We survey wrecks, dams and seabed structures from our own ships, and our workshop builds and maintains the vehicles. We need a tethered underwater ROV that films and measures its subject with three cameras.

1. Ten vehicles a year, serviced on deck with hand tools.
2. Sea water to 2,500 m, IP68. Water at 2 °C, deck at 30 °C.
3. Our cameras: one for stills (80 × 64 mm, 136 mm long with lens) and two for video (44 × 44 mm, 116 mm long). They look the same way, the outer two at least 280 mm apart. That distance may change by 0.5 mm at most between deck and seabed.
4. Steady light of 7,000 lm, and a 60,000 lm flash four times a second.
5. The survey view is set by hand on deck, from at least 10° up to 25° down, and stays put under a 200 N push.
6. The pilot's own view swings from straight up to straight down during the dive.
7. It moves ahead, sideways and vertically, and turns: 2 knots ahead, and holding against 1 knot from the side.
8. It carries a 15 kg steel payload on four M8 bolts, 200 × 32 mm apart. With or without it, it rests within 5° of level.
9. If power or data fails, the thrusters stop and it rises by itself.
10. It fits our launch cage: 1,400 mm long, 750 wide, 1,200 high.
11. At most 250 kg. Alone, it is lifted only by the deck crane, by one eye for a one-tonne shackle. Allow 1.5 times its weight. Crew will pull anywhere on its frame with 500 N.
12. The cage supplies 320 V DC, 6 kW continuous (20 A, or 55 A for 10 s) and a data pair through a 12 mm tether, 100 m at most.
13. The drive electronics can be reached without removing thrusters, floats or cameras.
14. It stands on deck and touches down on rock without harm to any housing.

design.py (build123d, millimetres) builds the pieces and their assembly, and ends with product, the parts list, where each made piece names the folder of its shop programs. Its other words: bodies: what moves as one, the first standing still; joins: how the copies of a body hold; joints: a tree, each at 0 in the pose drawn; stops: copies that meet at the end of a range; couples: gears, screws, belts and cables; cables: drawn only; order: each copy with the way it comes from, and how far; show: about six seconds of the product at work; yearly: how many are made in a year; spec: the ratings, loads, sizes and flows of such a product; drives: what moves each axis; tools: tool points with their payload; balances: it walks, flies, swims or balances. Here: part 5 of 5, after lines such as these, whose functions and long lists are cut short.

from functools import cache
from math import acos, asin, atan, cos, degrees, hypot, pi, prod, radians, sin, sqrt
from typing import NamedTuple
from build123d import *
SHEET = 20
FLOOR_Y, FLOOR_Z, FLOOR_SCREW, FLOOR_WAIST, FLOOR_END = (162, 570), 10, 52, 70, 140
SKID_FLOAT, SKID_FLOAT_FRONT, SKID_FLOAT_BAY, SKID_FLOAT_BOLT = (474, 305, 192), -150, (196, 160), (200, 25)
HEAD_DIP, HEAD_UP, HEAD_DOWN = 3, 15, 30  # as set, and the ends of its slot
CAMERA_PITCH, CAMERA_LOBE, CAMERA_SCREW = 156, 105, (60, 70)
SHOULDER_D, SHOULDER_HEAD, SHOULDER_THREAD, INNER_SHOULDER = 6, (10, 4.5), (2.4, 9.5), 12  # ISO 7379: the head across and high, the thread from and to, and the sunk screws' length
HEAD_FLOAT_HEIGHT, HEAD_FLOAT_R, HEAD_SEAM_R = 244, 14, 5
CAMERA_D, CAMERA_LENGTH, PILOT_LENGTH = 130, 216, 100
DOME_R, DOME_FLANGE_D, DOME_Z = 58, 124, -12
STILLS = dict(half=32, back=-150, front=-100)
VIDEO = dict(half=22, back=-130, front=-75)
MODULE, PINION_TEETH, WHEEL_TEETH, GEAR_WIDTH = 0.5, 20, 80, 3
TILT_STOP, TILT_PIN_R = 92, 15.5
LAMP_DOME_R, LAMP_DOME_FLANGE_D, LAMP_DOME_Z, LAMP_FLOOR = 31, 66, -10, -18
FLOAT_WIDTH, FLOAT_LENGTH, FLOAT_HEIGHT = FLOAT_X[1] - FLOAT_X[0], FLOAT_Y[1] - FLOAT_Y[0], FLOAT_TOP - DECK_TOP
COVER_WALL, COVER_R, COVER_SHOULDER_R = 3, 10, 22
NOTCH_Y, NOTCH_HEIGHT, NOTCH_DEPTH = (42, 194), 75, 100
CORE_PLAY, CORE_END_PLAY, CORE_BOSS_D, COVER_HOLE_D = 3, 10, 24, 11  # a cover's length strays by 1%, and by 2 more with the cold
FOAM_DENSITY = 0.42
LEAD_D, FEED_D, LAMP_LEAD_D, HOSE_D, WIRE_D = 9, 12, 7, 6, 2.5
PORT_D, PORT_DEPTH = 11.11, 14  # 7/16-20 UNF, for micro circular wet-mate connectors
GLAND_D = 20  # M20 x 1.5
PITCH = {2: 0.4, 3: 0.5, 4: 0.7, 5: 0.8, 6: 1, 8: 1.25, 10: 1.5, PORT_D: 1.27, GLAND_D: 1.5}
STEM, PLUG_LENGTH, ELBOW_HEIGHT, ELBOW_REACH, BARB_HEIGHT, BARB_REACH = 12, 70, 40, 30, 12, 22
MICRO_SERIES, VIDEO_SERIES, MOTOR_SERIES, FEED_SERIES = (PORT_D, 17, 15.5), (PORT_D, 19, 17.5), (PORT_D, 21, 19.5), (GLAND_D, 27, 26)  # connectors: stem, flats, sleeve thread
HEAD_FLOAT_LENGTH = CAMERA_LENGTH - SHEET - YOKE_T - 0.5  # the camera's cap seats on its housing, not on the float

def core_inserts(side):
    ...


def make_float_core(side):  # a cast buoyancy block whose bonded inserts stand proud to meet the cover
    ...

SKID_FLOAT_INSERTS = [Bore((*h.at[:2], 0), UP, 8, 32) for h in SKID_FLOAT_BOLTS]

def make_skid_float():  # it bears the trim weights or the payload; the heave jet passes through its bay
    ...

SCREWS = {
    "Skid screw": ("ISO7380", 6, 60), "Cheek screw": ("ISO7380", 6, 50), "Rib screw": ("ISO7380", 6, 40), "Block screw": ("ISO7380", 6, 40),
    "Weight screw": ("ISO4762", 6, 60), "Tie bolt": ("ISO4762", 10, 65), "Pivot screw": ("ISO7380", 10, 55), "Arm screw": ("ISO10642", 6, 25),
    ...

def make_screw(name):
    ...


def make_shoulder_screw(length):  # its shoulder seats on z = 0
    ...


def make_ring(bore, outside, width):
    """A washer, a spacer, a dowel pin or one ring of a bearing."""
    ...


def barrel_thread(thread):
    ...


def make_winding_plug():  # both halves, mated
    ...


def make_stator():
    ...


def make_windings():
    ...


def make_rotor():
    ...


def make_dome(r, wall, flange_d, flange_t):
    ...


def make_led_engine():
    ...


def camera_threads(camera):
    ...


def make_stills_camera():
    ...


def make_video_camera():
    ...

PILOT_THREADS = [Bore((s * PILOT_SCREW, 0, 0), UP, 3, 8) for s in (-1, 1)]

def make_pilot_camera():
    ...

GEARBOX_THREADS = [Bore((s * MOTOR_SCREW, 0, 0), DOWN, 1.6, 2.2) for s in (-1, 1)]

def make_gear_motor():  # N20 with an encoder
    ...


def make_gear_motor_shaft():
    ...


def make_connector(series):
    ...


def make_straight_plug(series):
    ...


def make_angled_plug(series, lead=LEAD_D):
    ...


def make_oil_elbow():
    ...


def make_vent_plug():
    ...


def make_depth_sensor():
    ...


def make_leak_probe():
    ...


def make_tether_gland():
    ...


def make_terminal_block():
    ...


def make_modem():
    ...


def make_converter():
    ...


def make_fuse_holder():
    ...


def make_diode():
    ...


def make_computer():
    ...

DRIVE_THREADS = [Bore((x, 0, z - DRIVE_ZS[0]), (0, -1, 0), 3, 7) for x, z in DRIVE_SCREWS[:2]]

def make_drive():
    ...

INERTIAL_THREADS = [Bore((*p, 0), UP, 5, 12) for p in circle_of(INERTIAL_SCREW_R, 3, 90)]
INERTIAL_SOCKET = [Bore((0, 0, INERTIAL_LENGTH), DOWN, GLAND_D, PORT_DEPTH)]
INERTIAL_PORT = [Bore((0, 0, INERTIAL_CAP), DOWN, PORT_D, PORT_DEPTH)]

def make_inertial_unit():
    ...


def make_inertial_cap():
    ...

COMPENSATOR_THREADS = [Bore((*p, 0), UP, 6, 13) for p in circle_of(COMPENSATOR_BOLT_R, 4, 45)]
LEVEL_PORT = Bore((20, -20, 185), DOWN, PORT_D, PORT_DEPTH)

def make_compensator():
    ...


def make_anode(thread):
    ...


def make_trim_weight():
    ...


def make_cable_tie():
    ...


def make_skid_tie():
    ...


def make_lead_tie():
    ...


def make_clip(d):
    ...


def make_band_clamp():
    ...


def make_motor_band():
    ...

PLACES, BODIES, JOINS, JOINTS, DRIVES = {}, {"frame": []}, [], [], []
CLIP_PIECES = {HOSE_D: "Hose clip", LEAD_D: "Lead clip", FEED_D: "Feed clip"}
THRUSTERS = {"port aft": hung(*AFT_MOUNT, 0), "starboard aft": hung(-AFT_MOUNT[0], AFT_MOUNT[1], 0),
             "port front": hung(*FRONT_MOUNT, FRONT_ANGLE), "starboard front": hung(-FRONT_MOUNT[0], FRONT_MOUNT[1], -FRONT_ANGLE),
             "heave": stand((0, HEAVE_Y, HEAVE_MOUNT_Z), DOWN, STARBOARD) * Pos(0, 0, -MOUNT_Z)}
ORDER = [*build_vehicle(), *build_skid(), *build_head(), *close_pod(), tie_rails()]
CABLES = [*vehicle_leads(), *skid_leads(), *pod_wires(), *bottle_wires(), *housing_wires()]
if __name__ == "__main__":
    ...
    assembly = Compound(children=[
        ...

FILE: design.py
        *[at * make_winding_plug() for at in PLACES["Winding plug"]],  # Winding plug
        *[at * make_stator() for at in PLACES["Stator"]],  # Stator
        *[at * make_windings() for at in PLACES["Windings"]],  # Windings
        *[at * make_rotor() for at in PLACES["Rotor"]],  # Rotor
        *[at * make_dome(DOME_R, 8, DOME_FLANGE_D, 9) for at in PLACES["Camera dome"]],  # Camera dome
        *[at * make_dome(LAMP_DOME_R, 5, LAMP_DOME_FLANGE_D, 6) for at in PLACES["Lamp dome"]],  # Lamp dome
        *[at * make_led_engine() for at in PLACES["LED engine"]],  # LED engine
        *[at * make_ring(0, 22, 1.5) for at in PLACES["LED emitter"]],  # LED emitter
        *[at * make_stills_camera() for at in PLACES["Stills camera"]],  # Stills camera
        *[at * make_video_camera() for at in PLACES["Video camera"]],  # Video camera
        *[at * make_pilot_camera() for at in PLACES["Pilot camera"]],  # Pilot camera
        *[at * make_gear_motor() for at in PLACES["Tilt motor"]],  # Tilt motor
        *[at * make_gear_motor_shaft() for at in PLACES["Tilt motor shaft"]],  # Tilt motor shaft
        *[at * make_connector(MICRO_SERIES) for at in PLACES["Connector"]],  # Connector
        *[at * make_connector(VIDEO_SERIES) for at in PLACES["Video connector"]],  # Video connector
        *[at * make_connector(MOTOR_SERIES) for at in PLACES["Drive connector"]],  # Drive connector
        *[at * make_connector(MOTOR_SERIES) for at in PLACES["Motor connector"]],  # Motor connector
        *[at * make_connector(FEED_SERIES) for at in PLACES["Supply connector"]],  # Supply connector
        *[at * make_connector(FEED_SERIES) for at in PLACES["Feed connector"]],  # Feed connector
        *[at * make_straight_plug(MICRO_SERIES) for at in PLACES["Straight plug"]],  # Straight plug
        *[at * make_straight_plug(VIDEO_SERIES) for at in PLACES["Video plug"]],  # Video plug
        *[at * make_angled_plug(MICRO_SERIES) for at in PLACES["Angled plug"]],  # Angled plug
        *[at * make_angled_plug(VIDEO_SERIES) for at in PLACES["Pilot plug"]],  # Pilot plug
        *[at * make_angled_plug(MOTOR_SERIES) for at in PLACES["Drive plug"]],  # Drive plug
        *[at * make_angled_plug(MOTOR_SERIES) for at in PLACES["Motor plug"]],  # Motor plug
        *[at * make_angled_plug(FEED_SERIES, FEED_D) for at in PLACES["Supply plug"]],  # Supply plug
        *[at * make_angled_plug(FEED_SERIES, FEED_D) for at in PLACES["Feed plug"]],  # Feed plug
        *[at * make_oil_elbow() for at in PLACES["Oil elbow"]],  # Oil elbow
        *[at * make_vent_plug() for at in PLACES["Vent plug"]],  # Vent plug
        *[at * make_depth_sensor() for at in PLACES["Depth sensor"]],  # Depth sensor
        *[at * make_leak_probe() for at in PLACES["Leak probe"]],  # Leak probe
        *[at * make_tether_gland() for at in PLACES["Tether gland"]],  # Tether gland
        *[at * make_terminal_block() for at in PLACES["Terminal block"]],  # Terminal block
        *[at * make_modem() for at in PLACES["Modem"]],  # Modem
        *[at * make_converter() for at in PLACES["Converter"]],  # Converter
        *[at * make_fuse_holder() for at in PLACES["Skid fuse"]],  # Skid fuse
        *[at * make_diode() for at in PLACES["Blocking diode"]],  # Blocking diode
        *[at * make_computer() for at in PLACES["Computer"]],  # Computer
        *[at * make_drive() for at in PLACES["Thruster drive"]],  # Thruster drive
        *[at * make_inertial_unit() for at in PLACES["Inertial unit"]],  # Inertial unit
        *[at * make_inertial_cap() for at in PLACES["Inertial cap"]],  # Inertial cap
        *[at * make_compensator() for at in PLACES["Compensator"]],  # Compensator
        *[at * make_anode(6) for at in PLACES["Anode"]],  # Anode
        *[at * make_anode(4) for at in PLACES["Small anode"]],  # Small anode
        *[at * make_trim_weight() for at in PLACES["Trim weight"]],  # Trim weight
        *[at * make_band_clamp() for at in PLACES["Band clamp"]],  # Band clamp
        *[at * make_motor_band() for at in PLACES["Motor band"]],  # Motor band
        *[at * make_cable_tie() for at in PLACES["Cable tie"]],  # Cable tie
        *[at * make_lead_tie() for at in PLACES["Lead tie"]],  # Lead tie
        *[at * make_skid_tie() for at in PLACES["Skid tie"]],  # Skid tie
        *[at * make_clip(HOSE_D) for at in PLACES["Hose clip"]],  # Hose clip
        *[at * make_clip(LEAD_D) for at in PLACES["Lead clip"]],  # Lead clip
        *[at * make_clip(FEED_D) for at in PLACES["Feed clip"]],  # Feed clip
        *[at * make_float_core(1) for at in PLACES["Port core"]],  # Port core
        *[at * make_float_core(-1) for at in PLACES["Starboard core"]],  # Starboard core
        *[at * make_skid_float() for at in PLACES["Skid float"]],  # Skid float
        *[at * make_screw("Skid screw") for at in PLACES["Skid screw"]],  # Skid screw
        *[at * make_screw("Cheek screw") for at in PLACES["Cheek screw"]],  # Cheek screw
        *[at * make_screw("Rib screw") for at in PLACES["Rib screw"]],  # Rib screw
        *[at * make_screw("Block screw") for at in PLACES["Block screw"]],  # Block screw
        *[at * make_screw("Weight screw") for at in PLACES["Weight screw"]],  # Weight screw
        *[at * make_screw("Tie bolt") for at in PLACES["Tie bolt"]],  # Tie bolt
        *[at * make_screw("Pivot screw") for at in PLACES["Pivot screw"]],  # Pivot screw
        *[at * make_screw("Arm screw") for at in PLACES["Arm screw"]],  # Arm screw
        *[at * make_shoulder_screw(INNER_SHOULDER) for at in PLACES["Yoke screw"]],  # Yoke screw
        *[at * make_shoulder_screw(SHEET) for at in PLACES["Outer yoke screw"]],  # Outer yoke screw
        *[at * make_screw("Inertial screw") for at in PLACES["Inertial screw"]],  # Inertial screw
        *[at * make_screw("Flange screw") for at in PLACES["Flange screw"]],  # Flange screw
        *[at * make_screw("Hood screw") for at in PLACES["Hood screw"]],  # Hood screw
        *[at * make_screw("Cap screw") for at in PLACES["Cap screw"]],  # Cap screw
        *[at * make_screw("Sled screw") for at in PLACES["Sled screw"]],  # Sled screw
        *[at * make_screw("Sunk screw") for at in PLACES["Sunk screw"]],  # Sunk screw
        *[at * make_screw("Module screw") for at in PLACES["Module screw"]],  # Module screw
        *[at * make_screw("Board screw") for at in PLACES["Board screw"]],  # Board screw
        *[at * make_screw("Motor screw") for at in PLACES["Motor screw"]],  # Motor screw
        *[at * make_screw("Spinner screw") for at in PLACES["Spinner screw"]],  # Spinner screw
        *[at * make_screw("Strap screw") for at in PLACES["Strap screw"]],  # Strap screw
        *[at * make_screw("Saddle screw") for at in PLACES["Saddle screw"]],  # Saddle screw
        *[at * make_screw("Pylon screw") for at in PLACES["Pylon screw"]],  # Pylon screw
        *[at * make_screw("Gate bolt") for at in PLACES["Gate bolt"]],  # Gate bolt
        *[at * make_screw("Mast screw") for at in PLACES["Mast screw"]],  # Mast screw
        *[at * make_screw("Deck bolt") for at in PLACES["Deck bolt"]],  # Deck bolt
        *[at * make_screw("Float bolt") for at in PLACES["Float bolt"]],  # Float bolt
        *[at * make_screw("Cover screw") for at in PLACES["Cover screw"]],  # Cover screw
        *[at * make_screw("Pod screw") for at in PLACES["Pod screw"]],  # Pod screw
        *[at * make_screw("Holder screw") for at in PLACES["Holder screw"]],  # Holder screw
        *[at * make_screw("Engine screw") for at in PLACES["Engine screw"]],  # Engine screw
        *[at * make_screw("Earth screw") for at in PLACES["Earth screw"]],  # Earth screw
        *[at * make_screw("Deck screw") for at in PLACES["Deck screw"]],  # Deck screw
        *[at * make_screw("Bezel screw") for at in PLACES["Bezel screw"]],  # Bezel screw
        *[at * make_screw("Lamp screw") for at in PLACES["Lamp screw"]],  # Lamp screw
        *[at * make_screw("Collar screw") for at in PLACES["Collar screw"]],  # Collar screw
        *[at * make_screw("Pilot screw") for at in PLACES["Pilot screw"]],  # Pilot screw
        *[at * make_screw("Pilot collar screw") for at in PLACES["Pilot collar screw"]],  # Pilot collar screw
        *[at * make_screw("Hanger screw") for at in PLACES["Hanger screw"]],  # Hanger screw
        *[at * make_screw("Anode screw") for at in PLACES["Anode screw"]],  # Anode screw
        *[at * make_screw("Clip screw") for at in PLACES["Clip screw"]],  # Clip screw
        *[at * make_screw("Gearbox screw") for at in PLACES["Gearbox screw"]],  # Gearbox screw
        *[at * make_screw("Wheel set screw") for at in PLACES["Wheel set screw"]],  # Wheel set screw
        *[at * make_screw("Pinion set screw") for at in PLACES["Pinion set screw"]],  # Pinion set screw
    ])

# ---------------------------------------------------------------- the product

ACETAL = "acetal (POM)"
STAINLESS, GLASS, MOULDED = ("stainless steel 316", "stainless steel"), ("glass", "clear"), ("stainless steel 316 and polyurethane", "black rubber")
DARK, BRIGHT = ("aluminium", "black anodised"), ("aluminium", "aluminium")
MOTOR = "frameless brushless motor 70 x 60, bore 20, 3 N m, 3400 rpm, 320 V 1.1 kW, thermal protector, earth lead on the core"
GEAR_MOTOR = "micro metal gear motor N20, 12 V, 30 rpm, encoder"
LED = "LED engine with driver and 2200 uF 50 V flash store, 2000 lm steady and dimmable, 17500 lm for 5 ms, thermal fold-back, input limited to 1 A, 24 V 24 W"
INERTIAL_NAME = "inertial measuring unit in a 300 bar housing, 24 V 3 W"
BLACK_SCREWS = ("Bezel screw", "Hood screw", "Pilot screw", "Lamp screw")  # blackened stainless
CORE_INSET = COVER_WALL + CORE_PLAY
CORE_LITRES = ((FLOAT_WIDTH - 2 * CORE_INSET) * (FLOAT_LENGTH - CORE_INSET - COVER_WALL - CORE_END_PLAY) * (FLOAT_HEIGHT - CORE_INSET) - (NOTCH_Y[1] - NOTCH_Y[0]) * NOTCH_HEIGHT * NOTCH_DEPTH) / 1e6
HEAD_FLOAT_LITRES = (CAMERA_PITCH * HEAD_FLOAT_HEIGHT - pi * CAMERA_D ** 2 / 4) * HEAD_FLOAT_LENGTH / 1e6


def made(material, finish, *names):
    return {name: {"folder": name.lower().replace(" ", "_"), "material": material, "finish": finish} for name in names}


def bought(name, stuff, grams, **more):
    return {"bought": name, "material": stuff[0], "finish": stuff[1], "grams": grams, **more}


def standard(name, finish=STAINLESS[1]):
    return {"bought": name, "material": STAINLESS[0], "finish": finish}


def o_ring(size):  # smaller than its seat, so that it lies taut
    return {"bought": f"ORING {size}", "material": "rubber NBR"}


def female(holes):
    return [{"male": False, "d": h.d, "pitch": PITCH.get(h.d, 0.35), "from": list(h.at), "to": list(Vector(h.at) + Vector(h.way) * h.depth)} for h in holes]


def male(d):
    return [{"male": True, "d": d, "pitch": PITCH[d], "from": [0, 0, 0], "to": [0, 0, -STEM]}]


def shoulder_screw(length, finish, grams):
    start, end = ([0, 0, -z] for z in SHOULDER_THREAD)
    return bought(f"shoulder screw {SHOULDER_D} x {length}, M5, ISO 7379, stainless", (STAINLESS[0], finish), grams, threads=[{"male": True, "d": 5, "pitch": PITCH[5], "from": start, "to": end}])


def sleeve(series, outside):
    return [{"male": outside, "d": series[2], "pitch": 1.5, "from": [0, 0, 24], "to": [0, 0, 9]}]


CONTACTS = {MICRO_SERIES: "8 contacts, 300 V 10 A", VIDEO_SERIES: "12 contacts, 300 V 5 A", MOTOR_SERIES: "6 contacts, 600 V 15 A", FEED_SERIES: "3 power and 4 signal contacts, 600 V 60 A"}


def bulkhead(series, grams, gender="keyed"):
    stem = "7/16-20" if series[0] == PORT_D else "M20 x 1.5"
    return bought(f"wet-mate bulkhead connector {stem} with face seal, {gender}, {CONTACTS[series]}", STAINLESS, grams, threads=male(series[0]) + sleeve(series, True))


def cable_plug(series, form, grams, gender="keyed"):
    return bought(f"wet-mate cable plug with locking sleeve, {gender}, {form}, {CONTACTS[series]}", MOULDED, grams, threads=sleeve(series, False))


def buoyancy(what, litres, finish, inserts=()):  # cast to order by a maker of subsea foam
    return bought(f"syntactic buoyancy block {1000 * FOAM_DENSITY:.0f} kg/m3, 2500 m, {what}", ("epoxy with glass microspheres", finish), round(1000 * litres * FOAM_DENSITY, -1), threads=female(inserts))


def spin(port_aft, starboard_aft, port_front, starboard_front, heave):
    return {f"{name} propeller": 360 * turns for name, turns in zip(THRUSTERS, (port_aft, starboard_aft, port_front, starboard_front, heave))}


product = {
    "name": "Tethered survey ROV with a three-camera photogrammetry head",
    "yearly": 10,
    "pieces": {
        **made("HDPE", "#dfe8ee plastic", "Skid side", "Front floor board", "Rear floor board", "Top board", "Front brace", "Rear brace", "Cheek", "Cheek rib",
               "Bottle saddle", "Inertial block", "Head plate"),
        **made("HDPE", "black plastic", "Deck", "Pod saddle", "Pilot holder"),
        **made("HDPE", "#d9c41c plastic", "Port cover", "Starboard cover"),
        **made("acetal (POM)", "black plastic", "Hood", "Pilot bezel", "Lamp bezel", "Duct", "Thruster pylon", "Tie sleeve", "Dome seat", "Lamp dome seat"),
        **made("aluminium 6061-T6", "black anodised", "Trunnion arm", "Camera housing", "Pilot housing", "Camera cap", "Lamp body", "Bottle tube", "Bottle lid",
               "Bottle end", "Termination can", "Termination lid", "Tilt base", "Tilt fork", "Pod tube", "Pod lid", "Pod end", "Motor nose", "Motor tail", "Head yoke"),
        **made("aluminium 6061-T6", "aluminium", "Heat shoe", "Bottle shoe", "Stills sled", "Video sled", "Motor tube"),
        **made("phenolic laminate", "brown plastic", "Friction disc"),
        **made("aluminium A356", "black paint", "Propeller"),
        **made("aluminium 5052-H32", "aluminium", "Pod tray", "Bottle shelf"),
        **made("stainless steel 316", "stainless steel", "Post", "Post cap", "Side rail", "Cross rail", "Deck rail", "Crush sleeve", "Lift beam", "Lift bail", "Lug", "Cheek plate",
               "Post bracket", "Pivot bush", "Motor shaft", "Gate rail", "Rail end", "Pod strap", "Tilt axle"),
        **made("brass C360", "brass", "Tilt wheel", "Tilt pinion"),
        **made("FR4", "green", "Power board", "Control board", "Trigger board"),
        "Barrel nut": bought("cross dowel barrel nut M6, 10 x 20, slotted, stainless", STAINLESS, 10.5, threads=female(barrel_thread(6))),
        "Saddle nut": bought("cross dowel barrel nut M8, 16 x 30, slotted, stainless", STAINLESS, 41, threads=female(barrel_thread(8))),
        "Deck nut": standard("ISO7040 M8"),
        "Tie nut": standard("ISO7040 M10"),
        "Gate nut": standard("ISO7040 M10"),
        "Propeller nut": standard("ISO7040 M10"),
        "Pylon nut": standard("ISO7040 M8"),
        "Weight nut": standard("ISO7040 M6"),
        "Yoke screw": shoulder_screw(INNER_SHOULDER, "blackened steel", 6.4),
        "Outer yoke screw": shoulder_screw(SHEET, STAINLESS[1], 8.2),
        "Stop pin": bought("grooved pin 10 x 35, ISO 8740, stainless", STAINLESS, 22),
        "Drive pin": standard("ISO2338 4x20"),
        "Cap dowel": standard("ISO2338 3x20"),
        "Locating pin": standard("ISO2338 3x8"),
        "Diamond pin": bought("diamond locating pin 3 x 8, press-fit shank 3 m6 x 5, head 2.98, stainless", STAINLESS, 0.4),
        "Tilt stop pin": standard("ISO2338 3x8"),
        "Disc spring": bought("disc spring 28 x 10.2 x 1.5, 2.2 high unloaded, 3000 N, stainless", ("stainless spring steel 301", "stainless steel"), 6.3),
        "Thrust washer": bought("polymer thrust washer 20 x 30 x 1.5, for use under water", ("PPS-GF40", "grey plastic"), 0.9),
        "Large washer": bought("large washer ISO7093 M8, 24 x 2, stainless", STAINLESS, 6.3),
        "Cover washer": bought("large washer ISO7093 M6, 18 x 1.6, stainless", STAINLESS, 2.8),
        "Toothed washer": bought("toothed lock washer DIN6798 A M6, 11 x 0.7, stainless", STAINLESS, 0.35),
        "Cap washer": bought("toothed lock washer DIN6798 A M4, 8 x 0.5, stainless", STAINLESS, 0.12),
        "Motor washer": bought("countersunk toothed lock washer DIN6798 V M4, 8 x 0.25, stainless", STAINLESS, 0.09),
        "Gap pad": bought("thermal gap pad 296 x 25 x 2, 3 W/m K, with slip film", ("silicone", "grey rubber"), 40),
        "Bottle gap pad": bought("thermal gap pad 100 x 25 x 2, 3 W/m K, with slip film", ("silicone", "grey rubber"), 14),
        "Washer M4": standard("ISO7089 M4"),
        "Washer M5": standard("ISO7089 M5"),
        "Washer M6": standard("ISO7089 M6"),
        "Washer M8": standard("ISO7089 M8"),
        "Washer M10": standard("ISO7089 M10"),
        "Earth lug": bought("toothed ring terminal M3, earth lug", ("brass", "tin"), 0.7),
        "Grommet": bought("grommet for an 8 hole in 4 sheet, bore 5", ("rubber EPDM", "black rubber"), 0.4),
        "Board spacer": bought("round spacer M3 x 7, bore 3.2, outside 6, nylon", ("PA6", "white plastic"), 0.2),
        "Tail bearing outer ring": {"bought": "BEARING 6001"},
        "Tail bearing inner ring": {"bought": "BEARING 6001"},
        "Nose bearing outer ring": {"bought": "BEARING 6901"},
        "Nose bearing inner ring": {"bought": "BEARING 6901"},
        "Tilt bearing outer ring": {"bought": "BEARING 685"},
        "Tilt bearing inner ring": {"bought": "BEARING 685"},
        "Motor O-ring": o_ring("64x2.5"),
        "Cap O-ring": o_ring("101x2.5"),
        "Dome O-ring": o_ring("121x2.5"),
        "Lamp O-ring": o_ring("64x2.5"),
        "Bottle O-ring": o_ring("86x2.5"),
        "Pod O-ring": o_ring("162x3.53"),
        "Shaft seal": bought("rotary shaft seal 15 x 24 x 7, short lip for 5 bar, fkm", ("rubber FKM", "black rubber"), 4.2),
        "Seal sleeve": bought("ground ceramic shaft sleeve 12 x 15 x 23, 20 degree lead-ins with polished edges", ("alumina ceramic", "white plastic"), 5.3),
        "Winding plug": bought("latching wire-to-wire plug and socket, keyed, 6 poles, 600 V 12 A", ("PA6", "white plastic"), 3),
        "Stator": bought(MOTOR, ("laminated silicon steel", "steel"), 715),
        "Windings": bought(MOTOR, ("copper, potted", "copper"), 110),
        "Rotor": bought(MOTOR, ("steel ring with neodymium magnets", "nickel"), 780),
        "Camera dome": bought("flanged optical glass dome 116 x 8, 300 bar", GLASS, 400),
        "Lamp dome": bought("flanged borosilicate glass dome 62 x 5, 300 bar", GLASS, 70),
        "LED engine": bought(LED, ("aluminium", "chrome"), 38),
        "LED emitter": bought(LED, ("silicone", "#ffc21a plastic"), 1),
        "Stills camera": bought("full-frame stills camera 36 Mpx with 20 mm lens, remote release and flash sync, 24 V 8 W", DARK, 950, threads=female(camera_threads(STILLS))),
        "Video camera": bought("Ethernet video camera with 8 mm lens, 24 V 4 W", DARK, 420, threads=female(camera_threads(VIDEO))),
        "Pilot camera": bought("HD block camera 26 x 26, 12 V 2 W", DARK, 35, threads=female(PILOT_THREADS)),
        "Tilt motor": bought(GEAR_MOTOR, ("steel", "zinc steel"), 11, threads=female(GEARBOX_THREADS)),
        "Tilt motor shaft": bought(GEAR_MOTOR, ("steel", "steel"), 0.7),
        "Connector": bulkhead(MICRO_SERIES, 45),
        "Straight plug": cable_plug(MICRO_SERIES, "straight", 55),
        "Angled plug": cable_plug(MICRO_SERIES, "angled", 55),
        "Video connector": bulkhead(VIDEO_SERIES, 55),
        "Video plug": cable_plug(VIDEO_SERIES, "straight", 65),
        "Pilot plug": cable_plug(VIDEO_SERIES, "angled", 65),
        "Drive connector": bulkhead(MOTOR_SERIES, 65, "female"),  # at 320 V, the half that stays live is the female one
        "Drive plug": cable_plug(MOTOR_SERIES, "angled", 70, "male"),
        "Motor plug": cable_plug(MOTOR_SERIES, "angled", 70, "female"),
        "Motor connector": bulkhead(MOTOR_SERIES, 65, "male"),
        "Supply connector": bulkhead(FEED_SERIES, 125, "female"),
        "Supply plug": cable_plug(FEED_SERIES, "angled", 120, "male"),
        "Feed plug": cable_plug(FEED_SERIES, "angled", 120, "female"),
        "Feed connector": bulkhead(FEED_SERIES, 125, "male"),
        "Oil elbow": bought("push-in elbow 7/16-20 with face seal, 6 mm tube, swivelling", STAINLESS, 25, threads=male(PORT_D)),
        "Vent plug": bought("bleed and vacuum test plug 7/16-20 with face seal", STAINLESS, 20, threads=male(PORT_D)),
        "Depth sensor": bought("digital pressure sensor 7/16-20, 300 bar, 24 bit, I2C, 5 V", STAINLESS, 70, threads=male(PORT_D)),
        "Leak probe": bought("water leak probe 20 x 6 x 3, two contacts, self-adhesive", ("PA6", "white plastic"), 0.5),
        "Tether gland": bought("cable gland M20 x 1.5 with bend limiter, cable 12 mm", MOULDED, 120, threads=male(GLAND_D)),
        "Terminal block": bought("terminal block, 3 power and 4 signal poles, 600 V 65 A", ("PA6", "grey plastic"), 85),
        "Modem": bought("tether modem with Ethernet switch, video encoder and isolated alarm input, 24 V 6 W", BRIGHT, 90),
        "Converter": bought("isolated DC converter 320 V to 24 V, 400 W, two separately limited outputs of 12 A and 4 A", DARK, 180),
        "Skid fuse": bought("chassis fuse holder with blade fuse 7.5 A, 32 V", ("PA6", "black plastic"), 12),
        "Blocking diode": bought("rectifier diode module SOT-227 with screw terminals and isolated base, 1200 V 80 A", ("epoxy on copper", "black plastic"), 30),
        "Computer": bought("embedded survey computer with 2 TB storage, 24 V 25 W", BRIGHT, 220),
        "Thruster drive": bought("sensorless brushless motor drive 320 V DC, 5 A, 10 A peak, 100 uF link, braking limited to 380 V on the link, opto-isolated speed and enable inputs", DARK, 280, threads=female(DRIVE_THREADS)),
        "Inertial unit": bought(INERTIAL_NAME, STAINLESS, 900, threads=female(INERTIAL_THREADS + INERTIAL_SOCKET)),
        "Inertial cap": bought(INERTIAL_NAME, (ACETAL, "black plastic"), 100, threads=female(INERTIAL_PORT) + male(GLAND_D)),
        "Compensator": bought("rolling-diaphragm oil compensator 860 cc, 0.5 bar, with filling valve, low-level contact and six push-in outlets with stop cocks for 6 mm tube",
                              (ACETAL, "black plastic"), 2790, threads=female([*COMPENSATOR_THREADS, LEVEL_PORT])),
        "Anode": bought("zinc disc anode 44 x 13", ("zinc", "zinc"), 120),
        "Small anode": bought("zinc disc anode 22 x 12", ("zinc", "zinc"), 25),
        "Spinner": bought("zinc propeller nut anode 32 x 28", ("zinc", "zinc"), 80),
        "Trim weight": bought("lead trim weight 300 x 60 x 14", ("lead", "grey paint"), 2840),
        "Band clamp": bought("worm-drive band clamp 12 wide, stainless", STAINLESS, 45, flexible=True),
        "Motor band": bought("worm-drive band clamp 70 to 90, 12 wide, stainless", STAINLESS, 30, flexible=True),
        "Cable tie": bought("cable tie 4.8 x 100, nylon", ("PA6", "black plastic"), 0.7, flexible=True),
        "Lead tie": bought("cable tie 4.8 x 120, nylon", ("PA6", "black plastic"), 0.9, flexible=True),
        "Skid tie": bought("cable tie 4.8 x 200, nylon", ("PA6", "black plastic"), 1.3, flexible=True),
        **{piece: bought(f"latching screw-mount clip for {d} mm cable, nylon", ("PA6", "black plastic"), 1.6) for d, piece in CLIP_PIECES.items()},
        "Port core": buoyancy("port core", CORE_LITRES, "#b9a628 paint", core_inserts(1)),
        "Starboard core": buoyancy("starboard core", CORE_LITRES, "#b9a628 paint", core_inserts(-1)),
        "Skid float": buoyancy("skid float", (prod(SKID_FLOAT) - prod(SKID_FLOAT_BAY) * SKID_FLOAT[2]) / 1e6, "black paint", SKID_FLOAT_INSERTS),
        "Middle head float": buoyancy("middle head float, machined", HEAD_FLOAT_LITRES, "#d9c41c plastic"),
        "Outer head float": buoyancy("outer head float, machined", HEAD_FLOAT_LITRES, "#d9c41c plastic"),
        **{name: standard(f"{kind} M{d}x{length}", "blackened steel" if name in BLACK_SCREWS else STAINLESS[1]) for name, (kind, d, length) in SCREWS.items()},
    },
    "bodies": BODIES,
    "joins": JOINS,
    "joints": JOINTS,
    "stops": [*[{"joint": "head tilt", "at": at, "between": ["Trunnion arm-1", "Stop pin-1"]} for at in (-HEAD_UP - HEAD_DIP, HEAD_DOWN - HEAD_DIP)],
              *[{"joint": "pilot tilt", "at": s * TILT_STOP, "between": [f"Tilt stop pin-{k}", "Tilt fork-2"]} for k, s in ((1, -1), (2, 1))]],
    "couples": [{"follows": "tilt pinion", "drive": "pilot tilt", "ratio": -WHEEL_TEETH / PINION_TEETH, "between": ["Tilt pinion-1", "Tilt wheel-1"]}],
    "drives": DRIVES,
    "tools": [{"on": "Front floor board-1", "at": [0, FLOOR_Y[0], FLOOR_Z + SHEET], "payload_kg": 15}],
    "balances": True,  # it swims: 1.2 kg light in sea water, as it is with a steel payload in place of its trim weights, and its centre of buoyancy is 80 above its centre of mass
    # 320 V DC, 20 A, and 55 A for 10 s: from the transformer and rectifier in the launch cage, which the ship feeds at 3 kV through a contactor that the stop
    #   button and the insulation monitor open. The tether from the cage is 100 m at most; its 4 mm2 cores lose 17 V at 20 A. It ends on the terminal block, from
    #   where the 60 A tether feed goes through the blocking diode to the power board. Five 12 A fuses feed the thruster drives (5 A, 10 A peak), and one of 2 A
    #   the converter. The diode keeps the drives' charge off the pod's feed pins, and the board's bleeder takes their 500 uF under 60 V in 40 s.
    #   Nothing flows back through the diode, so a drive lets its propeller coast while the link stands above 380 V, and the water brakes it.
    # Earth: the tether's earth core goes to lugs on the can and its lid, with the feed to lugs on the pod's tray and lid, and on in their leads to the bottle's shelf
    #   and to each thruster's nose and stator core. Toothed washers bond every tube to both its ends, and so to earth and to its anode.
    # Thrusters: three phases, earth and the thermal protector in one lead each, from its drive through a connector in the pod's lid. The drives
    #   need no sensors. Each takes its speed and its enable from the control board, which drops the enable when the link fails. There are no brakes or fans.
    # 24 V, 4 A: from the converter's second output to the modem and the control board.
    # 24 V, 7.5 A: from its first output through the skid fuse and the skid feed to the trigger board, which fuses and feeds the four lamps (lamp leads; of 24 W each,
    #   18 give steady light and 4 fill the flash store at 5 Hz), the three survey cameras (video, link and stills leads), the computer and the inertial unit.
    # Light: the lamps burn steadily for pilot and video unless the computer dims them. It triggers the video cameras and releases the stills camera on lines of
    #   their own; the flash is fired by that camera's sync contact, once its shutter is open.
    # 12 V and 5 V, 1 A each: from the control board to the tilt motor's bridge, its encoder and the pilot camera (pilot lead), and the depth sensor, which is
    #   read by I2C to 1 cm. At each start the tilt finds its datum: it creeps to a stop pin until the encoder stands still.
    # Leak: water at the bottom of the pod bridges the probe and pulls an input of the control board low, which warns the pilot.
    # Data: the tether's pair to the modem; RS-485 from there to the control board, and Ethernet in the skid feed to the computer.
    # Oil: the clear hoses carry it from the compensator to the five motors and the can. It is pumped in at the filling valve until it runs clear from each bleed
    #   plug. The low-level contact goes by its lead, the can and the tether feed to the modem's alarm input.
    "cables": CABLES,
    "order": ORDER,
    "show": [{"move": {"head tilt": 25}, "seconds": 1},
             {"move": {**spin(0, 0, 0, 0, 3), "pilot tilt": 60}, "seconds": 1.5, "steady": True},
             {"move": {**spin(4, 4, 4, 4, 3), "pilot tilt": -45}, "seconds": 1.5, "steady": True},
             {"light": True, "seconds": 0.5},
             {"move": {**spin(2, 6, 7, 1, 1), "pilot tilt": 0}, "seconds": 1.5, "steady": True}],
    "spec": {"grams": 220000, "volts": 320, "watts": 6000, "ip": 68},
}
